**Product**
A compact remote-controlled demolition robot: a self-driving machine with a slewing arm that carries breakers and other tools.

**Who needs it and why**
Rental firms let such machines for stripping bathrooms, stairwells and basements. Users change weekly, skip greasing and hit things. The operator must stand clear of dust and falling rubble.

**Work**
- Tools up to 70 kg
- Tool pivot reaches 1.8 m from the slewing axis and 2.2 m above the floor
- Slews 110° to each side, and stands firm there with the heaviest tool
- Drives at 1.8 km/h and climbs a 30° stair

**Getting there**
- 500 kg class: 500 kg without tool
- Passes a doorway 650 mm clear
- In travel at most 1.75 m long and 1.15 m high

**Must fit**
- Site socket 400 V, 16 A, five poles; 5.5 kW
- The fleet's hydraulic tools: hooks for two round 38 mm seats, 160 mm apart; oil 17 l/min at 13 MPa; flat-face couplings ISO 16028 size 12

**Hard use**
- Rubble, dust, spray, dark rooms
- Breakers are greased without the user's help
- Worn running gear is changed from outside, without opening the machine

**Safety**
- EN 60204-1 and ISO 13850. A stop, or a lost radio link, cuts all motion without relying on software. Releasing a stop starts nothing.

**Business**
- 150 a year
- Cost to make: at most €25,000

**Maker**
A mid-sized machine builder with its own machining, fabrication and paint shops, and regular suppliers of castings, forgings, mouldings, gears, heat treatment, hydraulics and electronics.

---

## What tips a narrow machine

The door sets the width and the tool sets the tipping moment. I take the tool's mass 0.4 m beyond its pivot and estimate the arm at 79 kg, which leaves 421 kg in the body. These cases size the machine:

- 70 kg at full reach, straight to the side
- starting and stopping the slew with that load
- a 30° stair with the tool on
- full relief pressure in any cylinder

## Layout

| Question | Chosen | Alternative | Why it loses |
|---|---|---|---|
| Standing firm | Four folding legs | Tracks alone, 650 wide | At 1.8 m reach, tool and outer arm tip with 1.7 kN m; the body holds 421 × 9.81 × 0.325 = 1.3 kN m |
| Slewing | Turret only | Whole upper body | The hood's rear corner is about 590 from the slew axis and would swing nearly 300 past the tracks |
| Arm drive | Oil cylinders | Electric actuators | The tools need a pump anyway; arm 2 alone would need 32.4 kN × 85 mm/s = 2.8 kW in its own motor |
| Structure | Welded plate | Cast steel arms | Patterns for 150 a year, and walls thicker than the 5 and 6 mm used |

The arm has three parts, 565, 900 and 637 long. The third part lets the operator reach a point with the elbow high or low, over a wall or under a ceiling. For travel, arm 1 leans back over the hood, arm 2 lies level and arm 3 hangs in front.

The legs fold up inside the track width. Lowered, their feet stand 573 to each side: 2.4 kN m holds against 1.7 kN m of tipping at the arm's full reach of 2.0 m.

## Strength at each joint

Cylinders work at 16.5 MPa, with relief at 18. "Gives" is the weakest point of the stroke.

| Axis | Needs | Gives |
|---|---|---|
| Arm 1, 50 bore, pulling | 2.3 kN m | 3.2 |
| Arm 2, 50 bore | 1.8 kN m | 4.3 |
| Arm 3, 40 bore | 0.8 kN m | 2.2 |
| Tool tilt, 40 bore | 0.3 kN m | 0.9 |
| Slew | 0.9 kN m: 38°/s in 0.5 s, on a floor tilted 5° | 1.0 steady, 1.2 peak |
| Each track | 171 N m on the stair at 613 kg with tool and oil, before losses | 250 steady, 325 peak |
| Each leg | about 3.5 kN on the fullest foot, with the arm at its slew stop | 3.7 kN |

All four arm cylinders share one stroke, 280, and one rod, 25 thick. At full stroke the pins are 696 apart. The rod alone would buckle at π²EI/L² = 82 kN, against 35 kN of push. The 25 mm pins, tapped M8 for grease, see 35,300 / (2 × 438) = 40 MPa in shear. Bending governs: 17,700 × 32 / 1,510 = 375 MPa in cylinder 1's base pin, at its grease hole; fatigue there has to be worked out.

Load-holding cartridges sit on each barrel, so a torn hose doesn't drop the arm. The slew motor turns a 19-tooth pinion in a ring of 95 internal teeth. Its spring-applied brake holds the turret, and a welded stop ends the travel at 122.5° each way.

Arm 1 is a closed box welded to both its bosses, because slewing twists it. Its inside curves have radii of 60 and 100. I estimate 250 MPa there at relief pressure; strain gauges must confirm it.

## Oil, on the level and on a stair

A 14 cm³ pump at 1450 rpm gives 20 l/min in theory, about 19 in practice. The motor's 36 N m holds 14.5 MPa without end, and 18 MPa for seconds.

The tank is the front of the chassis tub, 21 litres filled to 18. On a stair one end of its lid floods, so a vent at each end leads to one breather. The pump hangs in the tank on a bell housing with screws of its own, so the motor comes off with the tank shut.

## Materials and processes

At 150 a year, programs and drill jigs pay and moulds don't.

| Pieces | Material | Process | What it asks of the shape |
|---|---|---|---|
| Arms, legs, main chassis plates, turret | S355 | Laser, bend, weld | Pivot bores reamed after welding; deep channels bent with one lip, second wall welded on |
| Hood, deck | DC01, 2 and 3 mm | Laser, bend | 45° flanges along the hood's edges |
| Most guards, tank floor and lid | S235 | Laser, bend | Outer edges broken before paint |
| Sprocket, tool wedge, mount cheeks | Wear steel 450 HB | Laser | Flat outlines |
| Pins | 42CrMo4 | Turn, harden, grind | Grease ways drilled before hardening |
| Sprocket drum, slew pinion | 42CrMo4 | Turn; broach; hob the pinion | Through bores for the broach |
| Rollers, axles | C45 | Turn | Rounds |
| Barrels, rods | S355 | Turn; hone or grind | Eyes finished after welding |
| Glands, pistons | Ductile iron bar | Turn | Grooves cut with the bore |
| Bell housing | 6061-T6 | Turn, mill, drill | Oil passage drilled in the wall |
| Roll bar | S235 tube | Bend | One radius, 64 |

Bought in: motor, pump, coupling, valve bank, filter, cooler, slew ring, hydraulic motors, rubber tracks, bearings, bushes, seals, lamps, radio and switchgear.

## What a renter breaks first

- **Tracks.** Each unit hangs on six screws driven from outside. A jack screw sets the idler. There is no recoil spring, which saves parts, but a stone in the track loads the idler directly. Its axle, fork and jack must be worked out for that, or get a spring.
- **Pivots.** Most pins are locked by taper sleeves under end washers, so lug bores don't hammer out. Grease nipples sit in the pins' ends.
- **Tool mount.** A 1:16 wedge draws the tool's hooks onto their sleeves and takes up wear. A spring cotter secures it.
- **Breaker.** A lubricator on the turret pumps chisel paste at each pressure rise in the tool line.

## Hoses, cables and the stop

One twelve-section valve bank feeds every actuator. Twelve hoses and the lamp cables pass up through the slew ring, walled off from its teeth. Most of those for the arm leave under the turret cheeks, and the longer ones loop round its pivots. The tool lines end in couplings under steel roofs.

The mains lead runs over a swinging support, clear of the tracks. Joints have no sensors; the operator works by sight. So nothing yet stops the arm from reaching out with the legs up, which tips the machine. Switches must hold slew, arm 1 and arm 3 in the travel pose until all four legs are down, and let the legs fold only with these three back there; arm 2 and the tool tilt stay free to carry the tool over steps. Where the switches sit out of the rubble's way, how their cables pass the slew ring and the pivots, and how they block the valves has to be worked out.

The radio's two stop relays and the stop button lie in both channels of a safety relay. It cuts the supply of valves and contactor whatever the controller does. After a stop, the motor needs a reset and then a start.

## Order of building

1. Weld the chassis, machine the ring and bell seats, leak-test, paint.
2. Screw on the track units; fit pump, then motor.
3. Fit rear legs, slew ring, turret, deck and front legs.
4. Fit cooler, valve bank with its hoses, and electrical box with its cables; then hood and roll bar.
5. Pin on the arm, fit lamps and the arm's hoses, fill, bleed and test.

With the hood off, the filter element lifts out upward. The tank's strainer is reached through a cover in the belly.

## Check against the brief

- **70 kg tool:** met by calculation on arm and slew. Not shown for the legs: 3.7 kN against an estimated 3.5 is too close, so the foot loads must be worked out from the final masses. The fatigue of welds and pins under a breaker is to be calculated, then load-tested.
- **Reach 1.8 m:** met, 2.0 m (86 + 378 + 900 + 637).
- **Height 2.2 m:** met, 2.43 m.
- **Slew 110° each way:** met, 122.5°.
- **Standing firm:** missed as long as the arm can reach out with the legs up. With the legs down it holds by calculation, 2.4 against 1.7 kN m; to be tested.
- **1.8 km/h:** met, 2.1 (294°/s on 14 links of 51).
- **30° stair:** missed for want of track brakes. Pull is enough; balance on the steps to be worked out and tested. Only oil holds the track motors, and it leaks past inside them, so a stopped machine creeps down. Each track needs a spring-applied brake that holds well over 171 N m; the room for it has to be worked out.
- **500 kg:** missed on estimate. The pieces add up to 527 kg with remote and charger, and 18 litres of oil add 16. I keep the heavy legs and track beams for rental use. At least 43 kg, and the weight of hoses, cables and track brakes on top, must come out of the chassis plates, turret, wheels, leg carriers and valve bank instead, with the strength of each thinner piece worked out again.
- **650 door:** met, 591 over the rollers' screw heads.
- **Travel size:** met, 1.55 m over the hanging plug and 1.01 m over the lifting ring.
- **Socket, 5.5 kW:** met in running, 11.7 A for the motor and 0.6 A for the controls. The contactor starts the motor directly, at several times that; whether a 16 A breaker holds isn't shown, and a soft starter may be needed.
- **Tool seats and couplings:** met, sleeves of 38 at 160 apart, ISO 16028 size 12.
- **Tool oil:** about 19 l/min and 14.5 MPa at the pump by calculation, against 17 and 13 at the tool; losses on the way to be worked out, then tested.
- **Rubble, dust, spray, dark:** guards, sealed bearings and two lamps fitted; to be tested.
- **Breaker greasing:** met as long as there is paste in the cartridge.
- **Skipped greasing:** not solved for the pivots. Their bronze bushes need grease; bushes that run dry, or a greasing line, have to be chosen.
- **Operator clear of rubble:** radio remote fitted; its range to be tested.
- **Running gear from outside:** met, six screws to a track unit.
- **Stop and standards:** circuit laid out for them; to be tested.
- **€25,000:** not costed. Welded plate, shared cylinder parts, bought hydraulics and joints without encoders serve it.

The model that follows doesn't have these yet:

- Switches for legs and arm: hold up its release.
- Track brakes: hold up its release.
- Lower weight: holds up the series, not the first tests.
- Pivots that bear skipped greasing: hold up the series, not the first tests.

design.py (build123d, millimetres) builds the pieces and their assembly, and ends with product, the parts list, where each made piece names the folder of its shop programs. Its other words: bodies: what moves as one, the first standing still; joins: how the copies of a body hold; joints: a tree, each at 0 in the pose drawn; loops: pins that close a linkage; couples: gears, screws, belts and cables; order: each copy with the way it comes from, and how far; show: about six seconds of the product at work; beside: lies by the product; yearly: how many are made in a year; spec: the ratings, loads, sizes and flows of such a product; drives: what moves each axis; tools: tool points with their payload; harnesses: wires and cables with their ends, holds and runs, cut to length. Part 1 of 5:

FILE: design.py
"""Remote-controlled demolition robot, 500 kg class, in its travel pose. x runs to the rear; the left side is -y."""

import math
from collections import defaultdict
from functools import cache

from build123d import *


# Arm pivots (x, z)
SLEW_X, SLEW_RANGE, STOP_W = 10, 122.5, 40
SHOULDER, ELBOW, WRIST, TOOL = (-76, 478), (295, 904), (-605, 904), (-542, 270)
TURRET_PIN, TAIL = (124, 533), (364, 881)  # cylinder 1
TOE, LIFT_PIN = (-146, 500), (90, 847)  # cylinder 2
BELLY, HEEL = (-43, 836), (-460, 804)  # cylinder 3
HEAD, LINK_MID = (-681, 889), (-645, 471)  # cylinder 4
LINK_PIVOT, LINK_TIP, TOOL_PIN, LATCH_PIN = (-548, 347), (-727, 474), (-692, 325), (-610, 319)
ARM1_LEAN, ARM2_TOP, ARM2_SOLE, ARM2_BOX = 49, 940, 884, (-480, 228)
ARM1_THROAT_R, ARM1_NECK_R, ARM1_VENT_D, ARM1_VENT_AT = 100, 60, 6, 30  # inside curves at toe and tail, and under arm 2; the box's vent

# Arm sections and pins
ARM_W, SIDE_T, FLANGE_T, FORK_T, END_PLAY = 76, 6, 5, 12, 0.5
GAP_W = ARM_W + 2 * END_PLAY
FORK_W = GAP_W + 2 * FORK_T
GUARD_T = 4
GUARD_W = GAP_W + 2 * GUARD_T
LINK_BOSS_W = 86
LINK_W = LINK_BOSS_W + 2 * END_PLAY + 2 * FORK_T
TOOL_W = LINK_W + 4 * FORK_T
PIN_D, PIN_PLAY, BUSH_D, BUSH_PRESS, BOSS_D, WASHER_D, WASHER_T = 25, 0.06, 28, 0.05, 40, 36, 5
PIN_TAPER, PIN_TAPER_L, SLEEVE_L, SLEEVE_PROUD, COLLAR_D = 12, 10.5, 9.5, 0.5, 42
HEEL_DISC_D, HEEL_EYE, COVER_T = 50, 33, 3
ARM3_FRONT = [(-571, 318), (-590, 770), (-535, 790)]
WEDGE, WEDGE_LEAN, WEDGE_W, WEDGE_T, WEDGE_PLAY, WEDGE_TAPER = (-612, 291), -20, 32, 15, 0.3, 1 / 16
CHEEKS_W = LINK_W + 2 * FORK_T
BULKHEAD_STUD, HOSE_SOCKET = 29, 15
BRACKET_X, BRACKET_W, COUPLING_Z, PASTE_Z = -345, 62, 895, 856
UNION_X, UNION_T = 104, 8
UNIONS = {"tool": (92, 645), "paste": (92, 678), "arm": (58, 645), "tilt": (58, 672)}  # (y, z) on the hose plates
SWIVEL, LINE_CLAMP_H = (88, -72, 862), 30
HANGER, HANGER_L, HANGER_SLOPE = (250, 900), 42, 14

# Cylinders, along their axis from the base pin
BIG_BORE, SMALL_BORE, BARREL_WALL, ROD_D = 50, 40, 5, 25  # bores
WORKING_MPA, RELIEF_MPA, RAM_SPEED = 16.5, 18, {"Boom": 85, "Arm": 95, "Leg": 52}
ARM_STROKE, LEG_STROKE, DEAD_LENGTH, FOLD_STOP = 280, 200, 136, 6.5
GLAND_THREAD = {BIG_BORE: 54, SMALL_BORE: 44}  # x 1.5
EYE_D, EYE_FLAT, EYE_W, WIDE_EYE_W = 44, 18, 51, 75
ROD_EYE_D, ROD_EYE_SHIFT, ROD_EYE_FLAT, ROD_BEVEL = 48, 3, 20, 7
BARREL_START, ELBOW_START, CAP_PORT, PISTON_START, PISTON_L = 27, 39, 46, 41, 24
SEAM_DEPTH, SEAM_BEVEL, CAP_SPIGOT = 4, 2.5, 7  # the cap's V seam
GLAND_L, GLAND_HEAD = 41, 10
MOUTH_THREAD_L, MOUTH_RELIEF, MOUTH_LEAD_IN = 11, 3, 2.5  # from the barrel's open end to its honed bore
GLAND_GROOVE_AT, GLAND_GROOVE_T, GLAND_RING_ROOM, BACK_UP_W = 8.5, 2, 3.5, 1.4  # the O-ring, then its back-up ring
BLOCK_L, BLOCK_W, BLOCK_H, BLOCK_BACK, PORT_H, PORT_Y, PIPE_H = 52, 50, 22, 40, 12, 15, 7
CARTRIDGES, CARTRIDGE_L = ((1, 41), (-1, 23)), 34  # side and place along the valve block
ROD_THREAD, ROD_SEAL_D, ROD_SEAL_AT, WIPER_AT = 20, 33, 20, 34
GUIDE_W, GUIDE_T, GUIDE_AT, PISTON_SEAL_W, PISTON_SEAL_T, PISTON_SEAL_AT, PISTON_TAIL = 5.6, 1.55, 16.4, 4.2, 5.5, 10, 7.5

# Chassis
TUB_W, TUB_T, FLOOR_Z, END_T, BODY_W = 300, 6, 60, 12, 510
TUB_IN = TUB_W - 2 * TUB_T
REAR_X, REAR_FOOT, REAR_TOP, SHELF_Z, SHELF_T = 545, 121, 503, 376, 6
SEAT_Z, SEAT_T, SEAT_HOLE, PILOT_H, RIB_X, RIB_T = 319, 20, 220, 2, -140, 10
BULKHEAD_X, BULKHEAD_T, BELL_SEAT, LID_Z, LID_T, MOTOR_Z = 107, 15, 236, 250, 4, 186
MOTOR_PCD, MOTOR_FLANGE, MOTOR_FLANGE_T, MOTOR_SPIGOT, MOTOR_SHAFT, MOTOR_D, MOTOR_L = 215, 250, 12, 180, 60, 220, 330  # IEC 112M B5
BELL_L, BELL_D, BELL_SPIGOT, BELL_FLANGE_T, BELL_RECESS, BELL_GROOVE = 116, 106, 112, 30, 4, 5
OUTLET_ANGLE, OUTLET_R, OUTLET_D, OUTLET_Z, OUTLET_FLAT, SUCTION_SLOPE = 30, 43, 10, -15, 123, 50
MOTOR_X = BULKHEAD_X + BULKHEAD_T - PILOT_H + BELL_FLANGE_T
BEARER = (424, SHELF_Z - 10)
# The sight glasses mark the oil level and are read over the track beams; oil is filled in through the front cover
DRAIN, GAUGE = (-240, 0), (-20, 222)
VENTS, BREATHER_X, VENT_BLOCK, VENT_BLOCK_L, VENT_JUNCTION = {"front": (-222, 0), "rear": (70, 0)}, -165, 40, 85, 67
FILLER_V, FILLER_D, FILLER_L = 96, 32, 232
MANHOLE, MANHOLE_D, MANHOLE_PCD, MANHOLE_FLANGE, MANHOLE_T, MANHOLE_GROOVE = (-116, 0), 100, 120, 140, 15, 10
THERMOSTAT, RETURN = (-118, -98), (118, -98)  # on the bulkhead, from the motor's axis
COOLER, COOLER_SIZE, FAN_W, FAN_Z = (474, 164), (46, 160, 190), 120, 62
COOLER_FEET = [(COOLER[0] - 33, COOLER[1] + s * 62) for s in (-1, 1)]
BANK_X, BANK_Z, BANK_D, BANK_FEET = 290, 490, 88, [(x, y) for x in (265, 315) for y in (-230, 230)]
NIPPLE = 14  # a hose leaves this far from its port's face
# The valve bank's sections from left to right. Each serves one actuator by the two ports under it, A in front and B behind.
SECTIONS = ["TRACK_L", "LEG_FL", "LEG_RL", "ARM1", "ARM2", "TOOL", "ARM3", "TILT", "SLEW", "LEG_RR", "LEG_FR", "TRACK_R"]
SECTION_W, PORT_ROWS, PUMP_PORT, BANK_SOCKET = 32, {"A": 264, "B": 312}, (356, 110), (326, -64)
SECTION_Y = {name: SECTION_W * (k - (len(SECTIONS) - 1) / 2) for k, name in enumerate(SECTIONS)}
# Relief valves on both ports of these sections (MPa) keep the slew motor to 245 N m and the track motors to 325
SLEW_RELIEF, TRACK_RELIEF = 14.5, 15
PORT_RELIEFS = {"SLEW": "Slew relief valve", "TRACK_L": "Track relief valve", "TRACK_R": "Track relief valve"}
FILTER, FILTER_SCREWS, RECEIVER = (373, 170, 534), (-31, 31), (524, -150)
BOX_X, BOX_Y, BOX_D, BOX_W, BOX_H, MOUNT_H = 340, -90, 140, 300, 290, 15
SHELF_BRACKETS = (BANK_X, 500)
INLET, STOP_BUTTON = (577, -5, 426), (56, 478)  # behind the rear plate, and (y, z) on it
CHASSIS_STUD = (375, 350)  # on the right tub side
DECK_Z, DECK_T, DECK_R, SKIRT_Z, DECK_END, DECK_NOSE = 390, 3, 280, 307, 176, -337
DECK_POSTS = [(x, s * y) for x, y in ((188, 228), (-130, 198)) for s in (-1, 1)]
HOOD = [(212, DECK_Z), (256, 668), (374, 732), (510, 690), (552, REAR_TOP + 1)]
HOOD_W, HOOD_T, HOOD_R, HOOD_EDGE, WING_TIP, WING_TOP = 515, 2, 4, 16, 105, 500
HOOD_SCREWS, HOOD_SLOT, OVAL, OVAL_SIZE, HATCH_SIZE = [(305, 477), (362, 490)], (331, 481), (399, 648), (80, 42), (118, 104)
BAR_D, BAR_WALL, BAR_Y, BAR_R, BAR_PATH, SOCKET_Z, SOCKET_L = 32, 3, 275, 64, [(528, 305), (528, 455), (447, 760)], 300, 135
SUPPORT_X, SUPPORT_SWING, SUPPORT_T, SUPPORT_W = 488, 11, 6, 32
SUPPORT_PATH = [(15, SUPPORT_T / 2), (60, SUPPORT_T / 2), (95, 21), (211, 21, 53), (231, -85)]
SUPPORT_SKIRT_R, SUPPORT_SKIRT_H, SUPPORT_SKIRT_ARC = 38, 22, 230
LEAD_D, SADDLE_H, SADDLE_PITCH = 9.6, 14, 21

# Slew ring and turret
MODULE, RING_TEETH, PINION_TEETH, RING_SCREWS = 3, 95, 19, 12
PINION_Y = MODULE * (RING_TEETH - PINION_TEETH) / 2
TURRET_D, TURRET_Z, TURRET_T, RING_INNER_PCD, RING_OUTER_PCD = 396, 398, 20, 318, 370
SAE_A_PILOT, SAE_A_HOLES = 82.55, 106.4
RACE_D, RING_H, RING_Z, STOP_R, STOP_T, STOP_ROOT_W = 344, 40, SEAT_Z + SEAT_T - PILOT_H, 94, 20, 64
GEAR_GUARD_T, PINION_GUARD_Y, TOE_WINDOW = 2, 76, (-140, -47, -84, 47)
RACE_NIPPLES, TOOTH_NIPPLE = 150, 130  # degrees round the turret
LAMP_Z, LAMP_TOP, LAMP_Y, LAMP_W, LEFT_LAMP_X, RIGHT_LAMP_X = 577, 703, 165, 96, -42, 22
STAND_SCREWS = [(-78, 148), (98, 148), (-76, -107), (-60, -107)]

# Tracks
TRACK_Y, TRACK_W, TRACK_PITCH, TRACK_LINKS, SPROCKET_TEETH = 230, 130, 51, 39, 14
WHEEL_R, CARCASS, TREAD = 106, 14, 12
AXLE_Z = WHEEL_R + CARCASS + TREAD
WHEELBASE = (TRACK_LINKS - SPROCKET_TEETH) * TRACK_PITCH / 2
SPROCKET = (435, AXLE_Z)
IDLER = (SPROCKET[0] - WHEELBASE, AXLE_Z)
ROLLER_R = 52
ROLLER = (120, CARCASS + TREAD + ROLLER_R)
BEAM_W, BEAM_T, BEAM_TOP, BEAM_END, PAD_T = 120, 5, 195, 288, 20
BEAM_END_T, BEAM_FLANGE_T, MOTOR_PLATE_Y, HOSE_HOLE_Z = 15, 8, 20, 27
IDLER_T, IDLER_HUB, FORK_CHEEK_T, FORK_PLAY, SPACER_L = 20, 66, 8, 1, 7
ROLLER_AXLE = BEAM_W - 2 * BEAM_T
IDLER_AXLE = ROLLER_AXLE - 2 * FORK_CHEEK_T - FORK_PLAY
IDLER_W, ROLLER_W = IDLER_AXLE - 2 * SPACER_L, ROLLER_AXLE - 2 * SPACER_L
TAKE_UP, LET_OFF, FORK_BACK, FORK_BACK_T, JACK_X, JACK_T = 8, 20, -90, 15, -35, 20  # the idler's travel and its jack
FRONT_PAD_SCREWS, REAR_PAD_SCREWS = [(-55, 108), (-55, 152)], [(x, z) for x in (190, 268) for z in (68, 208)]
HAND_HOLE, COVER_SCREWS = (-67, 130), (-39, 39)
PAD_HOLE, FORK_SCREWS, SPROCKET_PCD, TRACK_MOTOR_PCD, TRACK_PORTS = (229, 130), (-160, -124), 148, 80, (164, 196)
RAIL, RAIL_X, RAIL_L, FORK_H, RAIL_PLAY = 10, -195, 130, 74, 0.3  # the fork's guides
HUB_D, HUB_TAPER, HUB_KEY_W, HUB_KEYWAY_TO, HUB_WASHER_T, SPROCKET_SPIGOT = 35, 1 / 10, 6, 19.5, 9, 128
TRACK_PORT_R, TRACK_PORT_Z, ADAPTOR_L = 48, 47, 44

# Legs: u across the machine, v up the bracket
REAR_LEGS, FRONT_LEGS, FRONT_TILT = (628, 195), (-443, 178), 14
LEG_PIVOT, LEG_RAM, FOOT_PIN = (130, 0), (88, 122), (439, 24)  # the foot pin along and across the leg
LEG_SPLAY, LEG_W, LEG_T, LEG_BACK = 10, 103, 5, 62
LEG_TOP = [(289, -66), (501, -7)]
FOOT_SEAT, FOOT_TILT, FOOT_D = (467, 41), -16, 112
CARRIER_W, CARRIER_T, NECK_T = 92, 8, 25
CARRIER_SCREWS = [(-45, 18), (45, 18), (-26, 142), (26, 142)]
DOWELS, DOWEL_D, DOWEL_L = [(-63, 90), (63, 90)], 16, 45  # they take the legs' roll moment, 22 kN each at most
DOWEL_SEAT, DOWEL_HOLE = DOWEL_D - 0.02, DOWEL_D + 0.03
GRILLE_SCREWS = [(-72, 8), (72, 8), (-57, 158), (57, 158)]
LEG_GUARD_BACK, LEG_GUARD_ENDS, SADDLE_AT = 70, (72, 384), 145

PITCH = {3: 0.5, 4: 0.7, 5: 0.8, 6: 1, 8: 1.25, 10: 1.5, 12: 1.75, 16: 2}
FINE = 1.5
EDGE_BREAK = 0.3  # brushed by hand on outer plates that are too large for the tumbler
UP, DOWN = (Align.CENTER, Align.CENTER, Align.MIN), (Align.CENTER, Align.CENTER, Align.MAX)
CUT = Mode.SUBTRACT


# ---------------------------------------------------------------- sketch and feature helpers

def along(origin, angle, ahead, left=0, *radius):
    """The point so far ahead of origin at an angle, and so far to the left of that line."""
    c, s = math.cos(math.radians(angle)), math.sin(math.radians(angle))
    return (origin[0] + ahead * c - left * s, origin[1] + ahead * s + left * c, *radius)


def heading(a, b):
    return math.degrees(math.atan2(b[1] - a[1], b[0] - a[0]))


def turn_at(a, b, c):
    return (heading(b, c) - heading(a, b) + 180) % 360 - 180


def lug(centre, radius):
    return (*centre, 0, radius)


def contour(*corners):
    """A face inside corners, anticlockwise: (x, y) is sharp, (x, y, r) rounded, and lug() wraps round a pin."""
    corners = [(*c, 0, 0)[:4] for c in corners]
    lines = []
    for a, b in zip(corners, corners[1:] + corners[:1]):
        out = heading(a, b) - math.degrees(math.acos((a[3] - b[3]) / math.dist(a[:2], b[:2])))
        lines.append((along(a, out, a[3]), along(b, out, b[3]), out + 90))
    bends = []
    for corner, (_, arrive, way_in), (leave, _, way_out) in zip(corners, lines[-1:] + lines, lines):
        turn = (way_out - way_in + 180) % 360 - 180
        if corner[3]:
            bends.append((arrive, along(corner, way_in - 90 + turn % 360 / 2, corner[3]), leave))
        elif corner[2]:
            back, r = corner[2] * abs(math.tan(math.radians(turn / 2))), math.copysign(corner[2], turn)
            crown = along(along(corner, way_in, -back, r), way_in + turn / 2, 0, -r)
            bends.append((along(corner, way_in, -back), crown, along(corner, way_out, back)))
        else:
            bends.append((corner[:2],))
    edges = [Edge.make_three_point_arc(*bend) for bend in bends if len(bend) == 3]
    edges += [Edge.make_line(a[-1], b[0]) for a, b in zip(bends, bends[1:] + bends[:1])]
    face = Face(Wire(edges))
    return face if face.normal_at().Z > 0 else -face


def both_sides(*corners):
    """The corners of the right half, then their mirror images."""
    return [*corners, *[(-c[0], *c[1:]) for c in reversed(corners)]]


def beside(points, distance):
    """A line of points moved to its left."""
    turns = [0, *map(turn_at, points, points[1:], points[2:]), 0]
    ways = [heading(*points[:2]), *map(heading, points, points[1:])]
    return [along(p, way + turn / 2, 0, distance / math.cos(math.radians(turn / 2))) for p, way, turn in zip(points, ways, turns)]


def strip(t, r, *points):
    """The section of a sheet t thick, bent along a middle line with inside radius r (or a point's third number)."""
    turns = [0, *map(turn_at, points, points[1:], points[2:]), 0]
    right, left = ([(*q, ((*p, r)[2] + t * (turn * side < 0)) * bool(turn)) for p, q, turn in zip(points, beside(points, side * t / 2), turns)] for side in (-1, 1))
    return contour(*right, *reversed(left))


def web(x0, x1, back, width, t, r):
    """The back of a channel with its two bends: along x, its outer face at y = back, open toward -y."""
    half, end = (width - t) / 2, back - t - r - 0.5
    section = strip(t, r, (end, -half), (back - t / 2, -half), (back - t / 2, half), (end, half))
    return Solid.extrude(Plane.YZ.offset(x0) * section, (x1 - x0, 0, 0))


def walls(width, t, plane=Plane.XY):
    """The planes on which the two sides of a channel are sketched."""
    return plane.offset(width / 2 - t), plane.offset(-width / 2)


def loose_wall(plane, t, x0, x1, eave):
    """A deep channel is bent with only a lip on one side. This is the room of the wall that is butt-welded to the lip."""
    lip = eave - 3 * t
    return Solid.extrude(plane * contour((-600, -600), (600, -600), (600, eave + 1), (x1, eave + 1), (x1, lip), (x0, lip), (x0, eave + 1), (-600, eave + 1)), plane.z_dir * t)


def cut_edges(part, t):
    """The rims of a sheet's outline and windows on both faces, without the holes for screws, pins and bosses."""
    normals = defaultdict(list)
    for face in part.faces():
        for edge in face.edges():
            normals[edge].append(face.normal_at(edge @ 0.5))
    square = [edge for edge, ways in normals.items() if abs(ways[0].dot(ways[-1])) < 0.5]
    return [edge for edge in square if abs(edge.length - t) > 0.01 and not (edge.is_closed and edge.radius < BOSS_D)]


def datum(point):
    """A sketch plane in the machine's own measures, for a piece whose origin is that point."""
    return Plane((-point[0], -point[1], 0))


def holes(d, *centres):
    return [Pos(*c) * Face(Wire.make_circle(d / 2)) for c in centres]


def circle_of(d, count, start=0, centre=(0, 0)):
    return [along(centre, start + 360 * k / count, d / 2) for k in range(count)]


def window(x0, y0, x1, y1, r=0):
    return contour((x0, y0, r), (x1, y0, r), (x1, y1, r), (x0, y1, r))


def drilling(at, way, d, depth, tap=0, tap_depth=0):
    """What a 118 degree drill takes out, and the thread tapped in its mouth."""
    mouth = [(0, 0), (tap / 2, 0), (tap / 2, tap_depth), (d / 2, tap_depth)] if tap else [(0, 0), (d / 2, 0)]
    section = Plane.XZ * contour(*mouth, (d / 2, depth), (0, depth + 0.3 * d))
    return Plane(at, z_dir=way) * Solid.revolve(section, 360, Axis.Z)


def tapped(at, way, size, depth):
    """The sizes of a blind hole with a coarse thread, for drilling()."""
    return at, way, round(size - PITCH[size] + 0.01, 1), depth + 3 * PITCH[size], size, depth


def hexagon(across):
    return contour(*circle_of(across / math.cos(math.radians(30)), 6))


def toothed(teeth, root, tip, thinner):
    """The outline of 20 degree involute teeth, the first on +x."""
    pitch = MODULE * teeth / 2
    base = pitch * math.cos(math.radians(20))
    unwound = lambda r: math.sqrt(max(r / base, 1) ** 2 - 1) - math.acos(min(base / r, 1))
    half = lambda r: math.degrees((math.pi * MODULE / 2 - thinner) / (2 * pitch) + unwound(pitch) - unwound(r))
    low, edges = max(root, base), []
    for k in range(teeth):
        spot = lambda r, side, k=k: along((0, 0), 360 * k / teeth + side * half(r), r)
        for side in (-1, 1):
            edges.append(Edge.make_three_point_arc(*(spot(r, side) for r in (low, (low + tip) / 2, tip))))
            if low > root:
                edges.append(Edge.make_line(spot(root, side), spot(low, side)))
        edges += [Edge.make_line(spot(tip, -1), spot(tip, 1)), Edge.make_line(spot(root, 1), spot(root, -1, k + 1))]
    return Face(Wire(edges))


def front_wall(v, inward=0, *radius):
    """A point (x, z) on the inner face of the tilted front plate."""
    return along(FRONT_LEGS, -FRONT_TILT, CARRIER_W / 2 + NECK_T + END_T + inward, v, *radius)


def on_arm1(ahead, left, *radius):
    return along(SHOULDER, ARM1_LEAN, ahead, left, *radius)


def on_wedge(ahead, left, *radius):
    return along(WEDGE, WEDGE_LEAN, ahead, left, *radius)


# ---------------------------------------------------------------- pivots

PIN_R, TAPER_SLOPE = (PIN_D - PIN_PLAY) / 2, math.tan(math.radians(PIN_TAPER))
GREASE_OUTLET = ((PIN_R, 0, 0), (-1, 0, 0), 3, 11)
DIMPLE_DEPTH, TANG_W = 2, 12
DIMPLES = [((0, -PIN_R, s * (LINK_W - FORK_T) / 2), (0, 1, 0), 6.2, DIMPLE_DEPTH) for s in (-1, 1)]


def grease_way(end, size, depth):
    """A tapped hole in a pin's upper end, drilled on past the outlet in its middle"""
    return (0, 0, end), (0, 0, -1), round(size - PITCH[size] + 0.01, 1), end + 2, size, depth


@cache
def make_pin(length, tapered=True):
    """Taper sleeves lock a pin in its lugs; the tool mount's two are locked by set screws in dimples"""
    end = length / 2
    half = [(PIN_R, end - PIN_TAPER_L), (PIN_R - PIN_TAPER_L * TAPER_SLOPE, end), (0, end)] if tapered else [(PIN_R, end - 1), (PIN_R - 1, end), (0, end)]
    with BuildPart() as pin:
        with BuildSketch(Plane.XZ):
            add(contour(*[(r, -z) for r, z in reversed(half)], *half))
        revolve(axis=Axis.Z)
        for hole in (grease_way(end, 8, 18), tapped((0, 0, -end), (0, 0, 1), 8, 18), GREASE_OUTLET, *([] if tapered else DIMPLES)):
            add(drilling(*hole), mode=CUT)
    return pin.part


@cache
def make_base_pin():
    """The edge of the carrier's cover lies over its shoulder and against its tang, so that it neither slides nor turns"""
    end = CARRIER_W / 2 + DECK_T
    with BuildPart() as pin:
        with Locations((0, 0, end)):
            Cylinder(PIN_R, CARRIER_W + DECK_T - END_PLAY, align=DOWN)
        chamfer(pin.edges().filter_by(GeomType.CIRCLE), 0.5)
        with Locations((0, 0, end)), GridLocations(TANG_W + PIN_D, 0, 2, 1):
            Box(PIN_D, PIN_D, DECK_T + END_PLAY, align=DOWN, mode=CUT)
        for hole in (grease_way(end, 6, 8), GREASE_OUTLET):
            add(drilling(*hole), mode=CUT)
    return pin.part


@cache
def make_pin_collar():
    """Welded inside an arm's side, it doubles the lug for a cylinder's pin"""
    return make_ring(PIN_D, COLLAR_D, SIDE_T)


@cache
def make_heel_disc():
    """Doubles the heel of arm 3 on the outside, and has an eye for tying up the tool's hoses."""
    with BuildPart() as disc:
        with BuildSketch():
            add(contour(lug((0, 0), HEEL_DISC_D / 2), (22, -16), lug((HEEL_EYE, 0), 8), (22, 16)))
            add(holes(PIN_D, (0, 0)) + holes(7, (HEEL_EYE, 0)), mode=CUT)
        extrude(amount=GUARD_T)
    return disc.part


@cache
def make_guard_ear():
    """Stiffens the upper end of the cylinder guard, and rings the pin's washer."""
    with BuildPart() as ear:
        with BuildSketch():
            with Locations((55, 0)):
                SlotOverall(158, 48)
            Circle(WASHER_D / 2 + 1, mode=CUT)
        extrude(amount=COVER_T)
    return ear.part


@cache
def make_pin_washer():
    """Countersunk for ISO 10642 M8."""
    with BuildPart() as washer:
        with BuildSketch(Plane.XZ):
            add(contour((4.5, 0), (WASHER_D / 2, 0), (WASHER_D / 2, WASHER_T - 1), (WASHER_D / 2 - 1, WASHER_T), (9, WASHER_T), (4.5, WASHER_T - 4.5)))
        revolve(axis=Axis.Z)
    return washer.part


@cache
def make_boss(length, outside=BOSS_D, bore=BUSH_D):
    with BuildPart() as boss:
        Cylinder(outside / 2, length)
        Hole(bore / 2)
        chamfer(boss.edges().filter_by(GeomType.CIRCLE), 0.5)
    return boss.part


@cache
def make_eye(length):
    """A bushed eye, with a flat for the weld."""
    with BuildPart() as eye:
        add(make_boss(length, EYE_D))
        split(bisect_by=Plane.YZ.offset(EYE_FLAT), keep=Keep.BOTTOM)
    return eye.part


@cache
def make_rod_eye(length, bored=True):
    """Bored off centre after welding, which leaves a wall of 6 and a flat 34 wide under the rod's weld"""
    with BuildPart() as eye:
        with Locations((ROD_EYE_SHIFT, 0)):
            Cylinder(ROD_EYE_D / 2, length)
        chamfer(eye.edges().filter_by(GeomType.CIRCLE), 0.5)
        if bored:
            Hole(BUSH_D / 2)
            chamfer(eye.edges().filter_by(GeomType.CIRCLE).group_by(SortBy.RADIUS)[0], 0.5)
        split(bisect_by=Plane.YZ.offset(ROD_EYE_FLAT), keep=Keep.BOTTOM)
    return eye.part


@cache
def make_tool_sleeve(length):
    """The tool's hooks bear on these."""
    return make_boss(length, WASHER_D + 2, PIN_D + 0.2)


# ---------------------------------------------------------------- cylinders

def gland_start(stroke):
    return PISTON_START + PISTON_L + stroke


def barrel_end(stroke):
    return gland_start(stroke) + GLAND_L - GLAND_HEAD


def barrel_flat(bore):
    return bore / 2 + BARREL_WALL - 1


def barrel_seats(stroke):
    """From and to of the flats under the elbow block and the valve block."""
    block = gland_start(stroke) - BLOCK_BACK
    return (ELBOW_START - 1, ELBOW_START + ELBOW_L + 1), (block - 1, block + BLOCK_L + 1)


def barrel_ports(bore, stroke):
    return [((barrel_flat(bore), 0, z), (-1, 0, 0), 5, 6) for z in (CAP_PORT, gland_start(stroke) + 3)]


@cache
def make_barrel(bore, stroke):
    r, thread, end = bore / 2, GLAND_THREAD[bore] / 2, barrel_end(stroke)
    relief = end - MOUTH_THREAD_L - MOUTH_RELIEF
    with BuildPart() as barrel:
        with BuildSketch(Plane.XZ):
            add(contour((r, BARREL_START), (r + BARREL_WALL - SEAM_DEPTH, BARREL_START), (r + BARREL_WALL, BARREL_START + SEAM_BEVEL),
                        (r + BARREL_WALL, end), (thread, end), (thread, relief), (thread - FINE / 2, relief), (r, relief - MOUTH_LEAD_IN)))
        revolve(axis=Axis.Z)
        with BuildSketch(Plane.XZ):
            add([window(barrel_flat(bore), a, bore, b) for a, b in barrel_seats(stroke)])
        extrude(amount=r, both=True, mode=CUT)
        add([drilling(*port) for port in barrel_ports(bore, stroke)], mode=CUT)
    return barrel.part


@cache
def make_cap(bore, stop=0):
    """Its spigot backs the V seam to the barrel. Its nose stops the piston's seal short of the port; a longer one keeps cylinder 1 from folding onto the hood."""
    spigot, r, back, floor = bore / 2 - 0.15, bore / 2 + BARREL_WALL, EYE_FLAT + 4, BARREL_START + CAP_SPIGOT
    with BuildPart() as cap:
        with BuildSketch(Plane.XZ):
            add(contour((0, EYE_FLAT), (r - 8, EYE_FLAT), (r - 4, back), (r - 1, back), (r, back + 1), (r, BARREL_START - SEAM_BEVEL), (r - SEAM_DEPTH, BARREL_START),
                        (spigot, BARREL_START), (spigot, floor - 1), (spigot - 1, floor), (12, floor), (12, PISTON_START + stop), (0, PISTON_START + stop)))
        revolve(axis=Axis.Z)
    return cap.part


@cache
def make_gland(bore):
    """Outside, a groove for the O-ring and, on its air side, a back-up ring; inside, housings for the rod seal (ISO 5597) and, open to the face, for the wiper (ISO 6195 A)."""
    rod, land, thread, r, neck = ROD_D / 2 + 0.05, bore / 2 - 0.05, GLAND_THREAD[bore] / 2, bore / 2 + BARREL_WALL, GLAND_L - GLAND_HEAD
    with BuildPart() as gland:
        with BuildSketch(Plane.XZ):
            add(contour((rod + 0.5, 0), (17, 0), (17, 6), (land - 0.5, 6), (land, 7), (land, 19), (thread - 1, 19), (thread, 20), (thread, neck), (r, neck),
                        (r, GLAND_L - 1), (r - 1, GLAND_L), (15.25, GLAND_L), (15.25, WIPER_AT), (rod, WIPER_AT), (rod, 0.5)))
            add([window(bore / 2 - GLAND_GROOVE_T, GLAND_GROOVE_AT, r, GLAND_GROOVE_AT + GLAND_RING_ROOM + BACK_UP_W), window(thread - 1.2, neck - 3, r, neck)], mode=CUT)
            add([window(0, z, ROD_SEAL_D / 2, z + width) for z, width in ((ROD_SEAL_AT, 6.3), (WIPER_AT, 5))], mode=CUT)
        revolve(axis=Axis.Z)
        add([drilling(*hole) for hole in gland_pegs(bore)], mode=CUT)
    return gland.part


@cache
def make_back_up_ring(bore):
    """Fills the groove's depth, so that 18 MPa can't push the O-ring into the gap between gland and barrel."""
    return make_ring(bore - 2 * GLAND_GROOVE_T, bore, BACK_UP_W)


@cache
def make_rod_seal():
    """A U-ring with its lips toward the oil, drawn free."""
    r, outer = ROD_D / 2, ROD_SEAL_D / 2
    with BuildPart() as seal:
        with BuildSketch(Plane.XZ):
            add(contour((r - 0.5, 0), (r + 0.7, 0), ((r + outer) / 2, 3.2), (outer - 1, 0), (outer, 0), (outer, 5.8), (r, 5.8)))
        revolve(axis=Axis.Z)
    return seal.part


@cache
def make_wiper():
    r, outer = ROD_D / 2, ROD_SEAL_D / 2
    with BuildPart() as wiper:
        with BuildSketch(Plane.XZ):
            add(contour((r + 1, 0), (outer, 0), (outer, 5), (r + 2.5, 5), (r + 0.5, 8), (r - 0.6, 8), (r - 0.6, 6), (r + 1, 4)))
        revolve(axis=Axis.Z)
    return wiper.part


def gland_pegs(bore):
    """Holes for a hook spanner."""
    return [((0, s * (bore / 2 + BARREL_WALL), GLAND_L - GLAND_HEAD / 2), (0, -s, 0), 5, 4) for s in (-1, 1)]


@cache
def make_piston(bore):
    """A seal (ISO 7425-1) and a guide ring (ISO 10766). Its tail is turned down, and leaves the cap's port open at the end of the stroke."""
    r, tail, hub = bore / 2 - 0.25, bore / 2 - 3, ROD_THREAD / 2
    with BuildPart() as piston:
        with BuildSketch(Plane.XZ):
            add(contour((hub, 0), (tail - 0.5, 0), (tail, 0.5), (tail, PISTON_TAIL), (r - 0.5, PISTON_TAIL), (r, PISTON_TAIL + 0.5), (r, PISTON_L - 0.5), (r - 0.5, PISTON_L), (hub, PISTON_L)))
            add([window(bore / 2 - t, z, bore, z + w) for z, w, t in ((PISTON_SEAL_AT, PISTON_SEAL_W, PISTON_SEAL_T), (GUIDE_AT, GUIDE_W, GUIDE_T))], mode=CUT)
        revolve(axis=Axis.Z)
    return piston.part


@cache
def make_rod(stroke):
    """Zero is the shoulder for the piston, with a rounded relief below it: 108 MPa at cylinder 1's full pull.
    The other end is bevelled at 45 degrees for the eye's MAG weld, which fills the bevel: 396 mm2, 67 MPa."""
    end, r, stud = stroke + DEAD_LENGTH - ROD_EYE_FLAT - PISTON_START - PISTON_L, ROD_D / 2, ROD_THREAD / 2
    with BuildPart() as rod:
        with BuildSketch(Plane.XZ):
            add(contour((0, -22), (stud - 1, -22), (stud, -21), (stud, 0), (r - 0.7, 0), (r, 2.5), (r, end - ROD_BEVEL), (r - ROD_BEVEL, end), (0, end)))
            add(window(stud - 1.15, -4, ROD_D, 0, 1.25), mode=CUT)
        revolve(axis=Axis.Z)
    return rod.part


# Each hose port leads through a load-holding cartridge: one to the rod side below, one to the pipe. A pilot hole joins each
# cartridge's nose to the other line, so that oil going in opens the way for the oil coming out. The cavities step down from M14 x 1.5
# to reamed lands of 11 and 9, so that no seal is drawn over the thread or a cross hole. Ports M12 x 1.5
CAVITY_LANDS = (11, 9)
CAVITIES = [((PORT_H, s * BLOCK_W / 2, z), (0, -s, 0), *size) for s, z in CARTRIDGES
            for size in ((12.5, 13, 14, 8.5), *zip(CAVITY_LANDS, (28.5, CARTRIDGE_L + 1)), (3, BLOCK_W / 2 + PORT_Y))]
BLOCK_DRILLINGS = [*[((PORT_H, s * PORT_Y, 0), (0, 0, 1), 10.5, 12.5, 12, 9.5) for s, z in CARTRIDGES],
                   *[((PORT_H, s * PORT_Y, 0), (0, 0, 1), 5, CARTRIDGES[0][1] + 2) for s, z in CARTRIDGES],
                   ((PIPE_H, 0, 0), (0, 0, 1), 10.2, 6), ((PIPE_H, 0, 0), (0, 0, 1), 6, 24), ((0, 0, BLOCK_BACK + 3), (1, 0, 0), 5, PORT_H)]
ELBOW_L, ELBOW_H, ELBOW_W = 19, 14, 16
ELBOW_DRILLINGS = [((PIPE_H, 0, ELBOW_L), (0, 0, -1), 10.2, 6), ((PIPE_H, 0, ELBOW_L), (0, 0, -1), 6, 13), ((0, 0, CAP_PORT - ELBOW_START), (1, 0, 0), 5, PIPE_H)]


@cache
def make_valve_block():
    with BuildPart() as block:
        Box(BLOCK_H, BLOCK_W, BLOCK_L, align=(Align.MIN, Align.CENTER, Align.MIN))
        for hole in CAVITIES + BLOCK_DRILLINGS:
            add(drilling(*hole), mode=CUT)
    return block.part


@cache
def make_elbow_block():
    with BuildPart() as block:
        Box(ELBOW_H, ELBOW_W, ELBOW_L, align=(Align.MIN, Align.CENTER, Align.MIN))
        for hole in ELBOW_DRILLINGS:
            add(drilling(*hole), mode=CUT)
    return block.part


PIPE_START = ELBOW_START + ELBOW_L - 6


@cache
def make_pipe(stroke):
    return make_ring(6, 10, gland_start(stroke) - BLOCK_BACK + 6 - PIPE_START)


@cache
def make_ring(bore, outside, length):
    """A plain ring on z = 0: tube, bush or seal."""
    with BuildPart() as ring:
        Cylinder(outside / 2, length, align=UP)
        Hole(bore / 2)
    return ring.part


# ---------------------------------------------------------------- arms

BOSS_HOLE = BOSS_D + 0.3


@cache
def make_arm1_side(brushed=True):
    with BuildPart() as side:
        with BuildSketch(datum(SHOULDER)):
            add(contour(lug(SHOULDER, 32), on_arm1(110, -40, 200), on_arm1(528, -44, ARM1_THROAT_R), lug(TAIL, 28), lug(ELBOW, 32), (228, 868, ARM1_NECK_R),
                        on_arm1(430, 48, 25), on_arm1(230, 48, 300), on_arm1(50, 32, ARM1_THROAT_R), lug(TOE, 24)))
            add(holes(BOSS_HOLE, SHOULDER, ELBOW) + holes(PIN_D, TOE, TAIL), mode=CUT)
        extrude(amount=SIDE_T)
        if brushed:
            chamfer(cut_edges(side.part, SIDE_T), EDGE_BREAK)
    return side.part


@cache
def make_arm1_front():
    """Runs from boss to boss and is welded to both"""
    with BuildPart() as flange:
        with BuildSketch(datum(SHOULDER)):
            add(strip(FLANGE_T, 10, on_arm1(18, 11), on_arm1(240, 38), on_arm1(428, 38), on_arm1(545, 3)))
        extrude(amount=ARM_W / 2 - SIDE_T, both=True)
    return flange.part


@cache
def make_arm1_back():
    """Set in at its top, to clear the valve block of cylinder 1. It is welded to both bosses, and its hole vents and drains the box"""
    foot, knee = on_arm1(5, -22), on_arm1(130, -32)
    with BuildPart() as flange:
        with BuildSketch(datum(SHOULDER)):
            add(strip(FLANGE_T, 10, foot, knee, on_arm1(330, -32), on_arm1(546, -9)))
        extrude(amount=ARM_W / 2 - SIDE_T, both=True)
        lean = heading(foot, knee)
        with Locations(datum(SHOULDER) * Pos(*along(foot, lean, ARM1_VENT_AT)) * Rot(Z=lean) * Rot(X=90)):
            Cylinder(ARM1_VENT_D / 2, 2 * FLANGE_T, mode=CUT)
    return flange.part


@cache
def make_arm2_side(brushed=True):
    front, rear = ARM2_BOX
    with BuildPart() as side:
        with BuildSketch(datum(ELBOW)):
            add(contour((front, ARM2_TOP), (front, 868), (-150, 868, 250), lug(BELLY, 28), lug(LIFT_PIN, 26), (rear - 14, 867), (rear, 881), (rear, ARM2_TOP)))
            add(holes(PIN_D, BELLY, LIFT_PIN) + holes(6, SWIVEL_STUD), mode=CUT)
        extrude(amount=SIDE_T)
        if brushed:
            chamfer(cut_edges(side.part, SIDE_T), EDGE_BREAK)
    return side.part


SWIVEL_STUD = (SWIVEL[0], 897)


@cache
def make_arm2_flange(brushed=True):
    with BuildPart() as flange:
        Box(ARM2_BOX[1] - ARM2_BOX[0], GAP_W - 2 * SIDE_T, FLANGE_T, align=UP)
        if brushed:
            chamfer(cut_edges(flange.part, FLANGE_T), EDGE_BREAK)
    return flange.part


@cache
def make_rear_fork():
    with BuildPart() as fork:
        with BuildSketch(datum(ELBOW)):
            add(contour(lug(ELBOW, 32), (190, 936, 60), lug((140, 912), 12), (190, 872, 60)))
            add(holes(PIN_D, ELBOW) + holes(6, HANGER), mode=CUT)
        extrude(amount=FORK_T)
    return fork.part


@cache
def make_front_fork(brushed=True):
    with BuildPart() as fork:
        with BuildSketch(datum(WRIST)):
            add(contour(lug(WRIST, 33), (BRACKET_X + 14, 871, 6), (BRACKET_X + 14, 939, 6)))
            add(holes(PIN_D, WRIST), mode=CUT)
        extrude(amount=FORK_T)
        if brushed:
            chamfer(cut_edges(fork.part, FORK_T), EDGE_BREAK)
    return fork.part


@cache
def make_coupling_roof(couplings):
    """Carries one or two tool couplings and shields them from rubble."""
    heights = (COUPLING_Z, PASTE_Z)[:couplings]
    with BuildPart() as roof:
        with BuildSketch(datum((BRACKET_X, COUPLING_Z))):
            add(strip(GUARD_T, 5, (BRACKET_X, heights[-1] - 24), (BRACKET_X, 936), (-430, 932), (-487, 913)))
        extrude(amount=BRACKET_W / 2, both=True)
        with BuildSketch(Plane.YZ):
            for z, d in zip(heights, (21, 15)):
                add(holes(d, (z - COUPLING_Z, 0)))
        extrude(amount=GUARD_T, both=True, mode=CUT)
    return roof.part


@cache
def make_belly_guard(wall=False):
    """A stirrup on the base pin of cylinder 3, gripped by the pin's sleeves."""
    with BuildPart() as guard:
        with BuildSketch(*walls(GUARD_W, GUARD_T)):
            add(contour(lug((0, 0), 23), (23, 73), (-23, 73)))
            Circle(PIN_D / 2, mode=CUT)
        extrude(amount=GUARD_T)
        add(web(-23, 23, 82, GUARD_W, GUARD_T, 5))
        add(loose_wall(walls(GUARD_W, GUARD_T)[1], GUARD_T, -30, 30, 73), mode=Mode.INTERSECT if wall else CUT)
    return guard.part


@cache
def make_arm3_side(brushed=True):
    with BuildPart() as side:
        with BuildSketch(datum(WRIST)):
            add(contour(lug(TOOL, 29), (-539, 725, 150), lug(HEEL, 28), lug(WRIST, 31), lug(HEAD, 28), (-612, 765, 200), (-582, 400, 300)))
            add(holes(BOSS_HOLE, WRIST, LINK_PIVOT, TOOL) + holes(PIN_D, HEEL, HEAD), mode=CUT)
        extrude(amount=SIDE_T)
        if brushed:
            chamfer(cut_edges(side.part, SIDE_T), EDGE_BREAK)
    return side.part


@cache
def make_arm3_front():
    """Its hole lets water and grit out over the boss of the side links."""
    with BuildPart() as flange:
        with BuildSketch(datum(WRIST)):
            add(strip(FLANGE_T, 10, *ARM3_FRONT))
        extrude(amount=ARM_W / 2 - SIDE_T, both=True)
        lean = heading(*ARM3_FRONT[:2])
        with Locations(datum(WRIST) * Pos(*along(ARM3_FRONT[0], lean, 38)) * Rot(Z=lean) * Rot(X=90)):
            Cylinder(10, 2 * FLANGE_T, mode=CUT)
    return flange.part


@cache
def make_arm3_cap():
    """Closes the head of arm 3 round the tool cylinder's eye. Zero is that pin, and x runs toward the wrist."""
    r, wrap = EYE_D / 2 + 2, 55
    middle = r + COVER_T / 2
    back = middle * math.tan(math.radians(wrap / 2))
    with BuildPart() as cap:
        with BuildSketch():
            add(strip(COVER_T, r, along((-back, middle), wrap, -back - 5), (-back, middle), (72, middle)))
        extrude(amount=ARM_W / 2 - SIDE_T, both=True)
        with Locations(Pos(14, middle) * Rot(X=90)):
            Cylinder(8, 2 * COVER_T, mode=CUT)
    return cap.part


@cache
def make_arm3_back():
    with BuildPart() as flange:
        with BuildSketch(datum(WRIST)):
            add(strip(FLANGE_T, 120, (-522, 335), (-542, 728), (-474, 770)))
        extrude(amount=ARM_W / 2 - SIDE_T, both=True)
    return flange.part


TOOL_GUARD_BACK, TOOL_GUARD_ROOT, TOOL_SADDLE_AT = 36, 14, 270


@cache
def make_cylinder_guard(brushed=True):
    """The black channel over the tool cylinder."""
    with BuildPart() as guard:
        with BuildSketch(*walls(GUARD_W, GUARD_T)):
            add(contour(lug((0, 0), 27), (384, -27, 12), (384, 27)))
            Circle(PIN_D / 2 + 0.25, mode=CUT)
        extrude(amount=GUARD_T)
        add(web(TOOL_GUARD_ROOT, 384, TOOL_GUARD_BACK, GUARD_W, GUARD_T, 5))
        with Locations((TOOL_SADDLE_AT, 8)):
            Hole(3.3)
        if brushed:  # the back's upper end is drawn square
            chamfer([rim for rim in cut_edges(guard.part, GUARD_T) if abs(rim.center().X - TOOL_GUARD_ROOT) > EDGE_BREAK], EDGE_BREAK)
    return guard.part


YOKE_T = 15
YOKE_DRILLINGS = [tapped((s * GAP_W / 2, 8, YOKE_T / 2), (-s, 0, 0), 6, 8) for s in (-1, 1)]


@cache
def make_guard_yoke():
    """Welded on the tool cylinder, it holds the lower end of the guard"""
    with BuildPart() as yoke:
        with BuildSketch():
            add(contour(*both_sides((GAP_W / 2, 0), (GAP_W / 2, 31, 8))))
            Circle(SMALL_BORE / 2 + BARREL_WALL, mode=CUT)
        extrude(amount=YOKE_T)
        add([drilling(*hole) for hole in YOKE_DRILLINGS], mode=CUT)
    return yoke.part


@cache
def make_side_link():
    with BuildPart() as link:
        with BuildSketch(datum(LINK_PIVOT)):
            add(contour(lug(LINK_PIVOT, 31), (-548, 452, 150), (-662, 530, 130), lug(LINK_TIP, 29), (-600, 448, 80)))
            add(holes(PIN_D, LINK_PIVOT, LINK_MID, LINK_TIP), mode=CUT)
        extrude(amount=FORK_T)
    return link.part


@cache
def make_push_web():
    with BuildPart() as plate:
        Box(math.dist(LINK_TIP, TOOL_PIN) - 2 * EYE_FLAT, ARM_W, 20)
    return plate.part


# Set screws for the two pins, from below
MOUNT_DRILLINGS = [((x - TOOL[0], z - TOOL[1] - 32, FORK_T / 2), (0, 1, 0), 5, 26, 6, 23) for x, z in (TOOL, TOOL_PIN)]
WEDGE_SLOT = WEDGE_W / 2 + WEDGE_PLAY, WEDGE_T / 2 + WEDGE_PLAY


@cache
def make_mount_plate(drilled=True):
    w, t = WEDGE_SLOT
    with BuildPart() as plate:
        with BuildSketch(datum(TOOL)):
            add(contour(lug(TOOL, 26), (-588, 306, 10), lug(LATCH_PIN, 19), (-636, 331, 15), lug(TOOL_PIN, 29), (-622, 276, 80)))
            add([*holes(PIN_D, TOOL, TOOL_PIN), *holes(8, LATCH_PIN), contour(*[on_wedge(*c) for c in both_sides((w, -t), (w, t))])], mode=CUT)
        extrude(amount=FORK_T)
        add([drilling(*hole) for hole in MOUNT_DRILLINGS if drilled], mode=CUT)
    return plate.part

@cache
def make_mount_cheek():
    """Keeps the tool's hook plates from sliding inward; its jaw backs the wedge."""
    w, t = WEDGE_SLOT
    jaw = [(-30, -22, 30), (20, -22, 6), (20, -t, 3), (-w, -t), (-w, t), (8, t, 3)]
    with BuildPart() as cheek:
        with BuildSketch(datum(TOOL)):
            add(contour(lug(LATCH_PIN, 16), (-640, 326, 20), lug(TOOL_PIN, 25), *[on_wedge(*c) for c in jaw]))
            add(holes(PIN_D + 0.4, TOOL_PIN) + holes(9, LATCH_PIN), mode=CUT)
        extrude(amount=FORK_T)
    return cheek.part


COTTER_D, COTTER_HOLE, COTTER_EDGE, COTTER_PITCH = 3.6, 4, 12, 8  # DIN 11024
COTTER_HOLES = [(COTTER_EDGE - WEDGE_SLOT[0], CHEEKS_W / 2 + 7 + COTTER_PITCH * k) for k in range(5)]  # the first serves without a tool


@cache
def make_tool_wedge():
    """Hammered in from the left. Its straight back bears on the mount's plates and cheeks; its self-locking taper bears on both hook plates of the tool and draws
    the hooks onto their sleeves. In a new tool it stands 20 further out, which takes up 1.25 of wear; without one it seats in the left plate. A spring cotter secures it."""
    back = -WEDGE_SLOT[0]
    edge = lambda y, *radius: (WEDGE_SLOT[0] - (y + LINK_W / 2) * WEDGE_TAPER, y, *radius)
    with BuildPart() as wedge:
        with BuildSketch():
            add(contour((back, -85, 5), edge(-85, 5), edge(115, 8), (back, 115, 8)))
            add(holes(COTTER_HOLE, *COTTER_HOLES), mode=CUT)
        extrude(amount=WEDGE_T / 2, both=True)
    return wedge.part


@cache
def make_hose_plate():
    """Bulkhead on arm 1, tapped for four unions."""
    with BuildPart() as plate:
        with BuildSketch(datum(UNIONS["tool"])):
            add(contour((ARM_W / 2, 625), (110, 625, 14), (110, 695, 14), (ARM_W / 2, 695)))
            for name, centre in UNIONS.items():
                add(holes(20 if name == "tool" else 14, centre), mode=CUT)
        extrude(amount=UNION_T)
    return plate.part


# ---------------------------------------------------------------- turret

SLEW = (SLEW_X, 0)
SLEW_MOTOR_SCREWS = circle_of(SAE_A_HOLES, 2, 0, (SLEW_X, PINION_Y))
LUBRICATOR_Y, LUBRICATOR_SCREWS = -105, [(-14, 504), (58, 504)]
# Two nipples on the turret plate feed the raceway through the outer ring; a third fills the ring's tooth gaps beside the pinion as the turret is slewed
RACE_GREASE = circle_of(RING_OUTER_PCD, 2, RACE_NIPPLES)
SLEW_GREASE = [*RACE_GREASE, along((0, 0), TOOTH_NIPPLE, MODULE * RING_TEETH / 2)]
SLEW_GREASE_WAYS = [((*c, 0), (0, 0, -1), 5, TURRET_T + 1, 6, 8) for c in SLEW_GREASE]


@cache
def make_turret_plate(faced=True, brushed=True):
    """Faced underneath after welding, which leaves a spigot for the slew ring."""
    with BuildPart() as plate:
        with BuildSketch(datum(SLEW)):
            add(holes(TURRET_D, SLEW))
            add([window(*TOE_WINDOW, 8), window(-44, -72, 62, 60, 16)], mode=CUT)  # for the toe of arm 1, and the hoses
            add(holes(SAE_A_PILOT + 0.35, (SLEW_X, PINION_Y)) + holes(12, *SLEW_MOTOR_SCREWS) + holes(8, *STAND_SCREWS), mode=CUT)
        extrude(amount=-TURRET_T)
        if brushed:
            chamfer(cut_edges(plate.part, TURRET_T), EDGE_BREAK)
        with Locations(*circle_of(RING_OUTER_PCD, RING_SCREWS, 15)):
            CounterSinkHole(5.5, 11.2, counter_sink_angle=90)
        if faced:
            add([drilling(*hole) for hole in SLEW_GREASE_WAYS], mode=CUT)
            add(Pos(0, 0, -TURRET_T) * make_ring(RACE_D - 0.1, TURRET_D + 2, PILOT_H), mode=CUT)
    return plate.part


@cache
def make_turret_cheek():
    with BuildPart() as cheek:
        with BuildSketch(datum(SHOULDER)):
            add(contour((-84, TURRET_Z), (-46, TURRET_Z), (-46, 430, 20), (-28, 490, 28), (66, 490, 28), (66, TURRET_Z), (165, TURRET_Z), lug(TURRET_PIN, 29),
                        (30, 545, 60), lug(SHOULDER, 31), (-82, 432, 15)))
            add(holes(PIN_D, SHOULDER, TURRET_PIN), mode=CUT)
        extrude(amount=FORK_T)
    return cheek.part


PINION_W, SPLINES, SPLINE_CORE, SPLINE_D, SPLINE_W = 34, 6, 21, 25, 5  # ISO 14 spline 6 x 21 x 25


@cache
def make_slew_pinion():
    pitch = MODULE * PINION_TEETH / 2
    with BuildPart() as pinion:
        with BuildSketch():
            add(toothed(PINION_TEETH, pitch - 1.25 * MODULE, pitch + MODULE, 0.2))
            Circle(SPLINE_CORE / 2, mode=CUT)
            with PolarLocations(0, SPLINES // 2):
                Rectangle(SPLINE_D, SPLINE_W, mode=CUT)
        extrude(amount=PINION_W)
    return pinion.part


@cache
def make_slew_stop():
    """Hangs inside the seat and meets its two stops. Above them it widens to its root, which is welded all round"""
    drop = TURRET_Z - TURRET_T - SEAT_Z
    with BuildPart() as stop:
        with BuildSketch(Plane.YZ):
            add(contour(*both_sides((STOP_W / 2, 2 - drop), (STOP_W / 2, SEAT_T - drop, STOP_T / 2), (STOP_ROOT_W / 2, 0))))
        extrude(amount=STOP_T / 2, both=True)
    return stop.part


GEAR_GUARD_R, GEAR_GUARD_H = SEAT_HOLE / 2 + 1, TURRET_Z - TURRET_T - RING_Z - 1
GEAR_GUARD_GAP = math.degrees(math.acos(PINION_GUARD_Y / GEAR_GUARD_R))


@cache
def make_gear_guard():
    """With the pinion guard and the toe floor it walls the ring's teeth off from both windows of the turret"""
    with BuildPart() as guard:
        with BuildSketch(Plane.XZ.rotated((0, 0, 90 + GEAR_GUARD_GAP))):
            add(window(GEAR_GUARD_R, -GEAR_GUARD_H, GEAR_GUARD_R + GEAR_GUARD_T, 0))
        revolve(axis=Axis.Z, revolution_arc=360 - 2 * GEAR_GUARD_GAP)
    return guard.part


@cache
def make_pinion_guard():
    with BuildPart() as guard:
        Box(2 * GEAR_GUARD_R * math.sin(math.radians(GEAR_GUARD_GAP)), GEAR_GUARD_T, GEAR_GUARD_H, align=(Align.CENTER, Align.MIN, Align.MAX))
    return guard.part


@cache
def make_toe_floor():
    with BuildPart() as floor:
        with BuildSketch(datum(SLEW)):
            add(window(*TOE_WINDOW, 8))
            offset(amount=-0.2)
            add(holes(2 * GEAR_GUARD_R, SLEW), mode=CUT)
        extrude(amount=GEAR_GUARD_T)
    return floor.part


@cache
def make_lubricator_plate():
    with BuildPart() as plate:
        with BuildSketch(datum((0, TURRET_Z))):
            add(contour((-34, TURRET_Z), (78, TURRET_Z), (78, 524, 10), (-34, 524, 10)))
            add(holes(10, *LUBRICATOR_SCREWS), mode=CUT)
        extrude(amount=10)
    return plate.part


@cache
def make_lamp_guard(left, wall=False):
    """A roof and two sides, the outer one a grille. The left roof reaches back over the grease cartridge."""
    top, t, r = LAMP_TOP - LAMP_Z, DECK_T, 8
    eave, front, rear = top - t - r, -52 if left else -38, 148 if left else 46
    tail = [(52, 86, 22), (rear, 86, 6)] if left else []
    with BuildPart() as guard:
        with BuildSketch(*walls(LAMP_W, t)):
            add(contour((-26, 0), (40, 0), *tail, (rear, eave - 3), (rear, eave), (front, eave), (front, eave - 3)))
        extrude(amount=t)
        add(web(front, rear, top, LAMP_W, t, r))
        with BuildSketch(walls(LAMP_W, t)[not left]):
            with Locations((6, 56)), GridLocations(15.5, 17.5, 4, 6):
                Rectangle(12.5, 14.5)
        extrude(amount=t, mode=CUT)
        add(loose_wall(walls(LAMP_W, t)[left], t, front - 1, rear + 1, eave), mode=Mode.INTERSECT if wall else CUT)
    return guard.part


STAND_T, POST_T = 5, 8


@cache
def make_lamp_shelf():
    with BuildPart() as shelf:
        with BuildSketch():
            add(contour((-27, -LAMP_W / 2 - 1, 2), (42, -LAMP_W / 2 - 1, 2), (42, LAMP_W / 2 + 1, 2), (-46, LAMP_W / 2 + 1, 2), (-46, -15, 2)))
            Circle(4.5, mode=CUT)
        extrude(amount=-STAND_T)
    return shelf.part


@cache
def make_lamp_post():
    """Under the left lamp; x of the section runs inward from the post."""
    with BuildPart() as post:
        with BuildSketch():
            add(strip(POST_T, 15, (0, LAMP_Z - STAND_T - TURRET_Z), (0, POST_T / 2), (65, POST_T / 2)))
        extrude(amount=18, both=True)
        with BuildSketch(Plane.XZ):
            add(holes(9, (53, -8), (53, 8)))
        extrude(amount=-POST_T, mode=CUT)
    return post.part


BRIDGE_SPAN, BRIDGE_W = 128, 34


@cache
def make_lamp_leg():
    with BuildPart() as leg:
        with BuildSketch(Plane.XZ):
            add(strip(STAND_T, 6, (100, STAND_T / 2), (BRIDGE_SPAN / 2, STAND_T / 2), (BRIDGE_SPAN / 2, LAMP_Z - STAND_T - TURRET_Z)))
        extrude(amount=BRIDGE_W / 2, both=True)
        with Locations((STAND_SCREWS[1][0] - SLEW_X, 0)):
            Hole(4.5)
    return leg.part


@cache
def make_lamp_bridge():
    """On two legs it straddles the slew motor and carries the right lamp."""
    half, y = BRIDGE_SPAN / 2 + STAND_T, STAND_SCREWS[1][1]
    with BuildPart() as bridge:
        with BuildSketch(datum((RIGHT_LAMP_X, LAMP_Y))):
            add([window(SLEW_X - half, y - BRIDGE_W / 2, SLEW_X + half, y + BRIDGE_W / 2, 2), window(-12, LAMP_Y - LAMP_W / 2 - 1, 63, LAMP_Y + LAMP_W / 2 + 1, 2)])
        extrude(amount=-STAND_T)
        Hole(4.5)
    return bridge.part


# ---------------------------------------------------------------- chassis

MOTOR_SCREWS = circle_of(MOTOR_PCD, 4, 45)
BELL_SCREWS = both_sides((24, 76))  # above the tank
TUB_CLAMPS = {"trunk": ((204, 292), 30), "legs": ((-170, 284), 22)}  # stud, and height off the wall


@cache
def make_tub_side(brushed=True):
    """Below the axles, nose and tail keep 10 inside the tracks' outline, so that the tracks meet a step first."""
    sole = FLOOR_Z - TUB_T
    with BuildPart() as side:
        with BuildSketch():
            add(contour((-290, sole, 16), (527, sole, 16), (REAR_X + 10, REAR_FOOT), (REAR_X, REAR_FOOT), (REAR_X, SHELF_Z), (225, SHELF_Z), (225, SEAT_Z, 6), (-225, SEAT_Z, 10), (-225, DECK_Z - DECK_T),
                        (-262, DECK_Z - DECK_T), (-262, 296, 10), front_wall(140, -END_T), front_wall(-32, -END_T), (-320, AXLE_Z - 3, 10)))
            add([window(270, 225, 460, 320, 20), window(BEARER[0] - 10.2, BEARER[1] - 10, BEARER[0] + 10.2, SHELF_Z)], mode=CUT)
            add(holes(13, *REAR_PAD_SCREWS) + holes(44, PAD_HOLE) + holes(20, GAUGE) + holes(6, *[stud for stud, _ in TUB_CLAMPS.values()]) + holes(5, CHASSIS_STUD), mode=CUT)
        extrude(amount=TUB_T)
        if brushed:
            chamfer(cut_edges(side.part, TUB_T), EDGE_BREAK)
    return side.part


@cache
def make_tub_floor(brushed=True):
    middle = FLOOR_Z - TUB_T / 2
    with BuildPart() as floor:
        with BuildSketch(Plane.XZ):
            add(strip(TUB_T, 10, front_wall(-24, 0.7), (-318, AXLE_Z), (-288, middle), (525, middle), (REAR_X + END_T / 2, REAR_FOOT - 1.2)))
        extrude(amount=TUB_IN / 2, both=True)
        with BuildSketch():
            add(holes(20, DRAIN) + holes(MANHOLE_FLANGE + 1, MANHOLE) + holes(16, (MOTOR_X + OUTLET_Z, 0)))  # the last drains the motor bay
        extrude(amount=FLOOR_Z, mode=CUT)
        if brushed:
            chamfer(cut_edges(floor.part, TUB_T), EDGE_BREAK)
    return floor.part


MANHOLE_SCREWS = circle_of(MANHOLE_PCD, 6, 30)
MANHOLE_DRILLINGS = [tapped((*c, 0), (0, 0, 1), 6, 8) for c in MANHOLE_SCREWS]


@cache
def make_cleaning_ring():
    """Welded on the tank's floor, under the strainer"""
    r = MANHOLE_D / 2
    with BuildPart() as ring:
        with BuildSketch(Plane.XZ):
            add(contour((r + 1, 0), (78, 0), (78, MANHOLE_T), (r, MANHOLE_T), (r, 2.5)))
        revolve(axis=Axis.Z)
        add([drilling(*hole) for hole in MANHOLE_DRILLINGS], mode=CUT)
    return ring.part
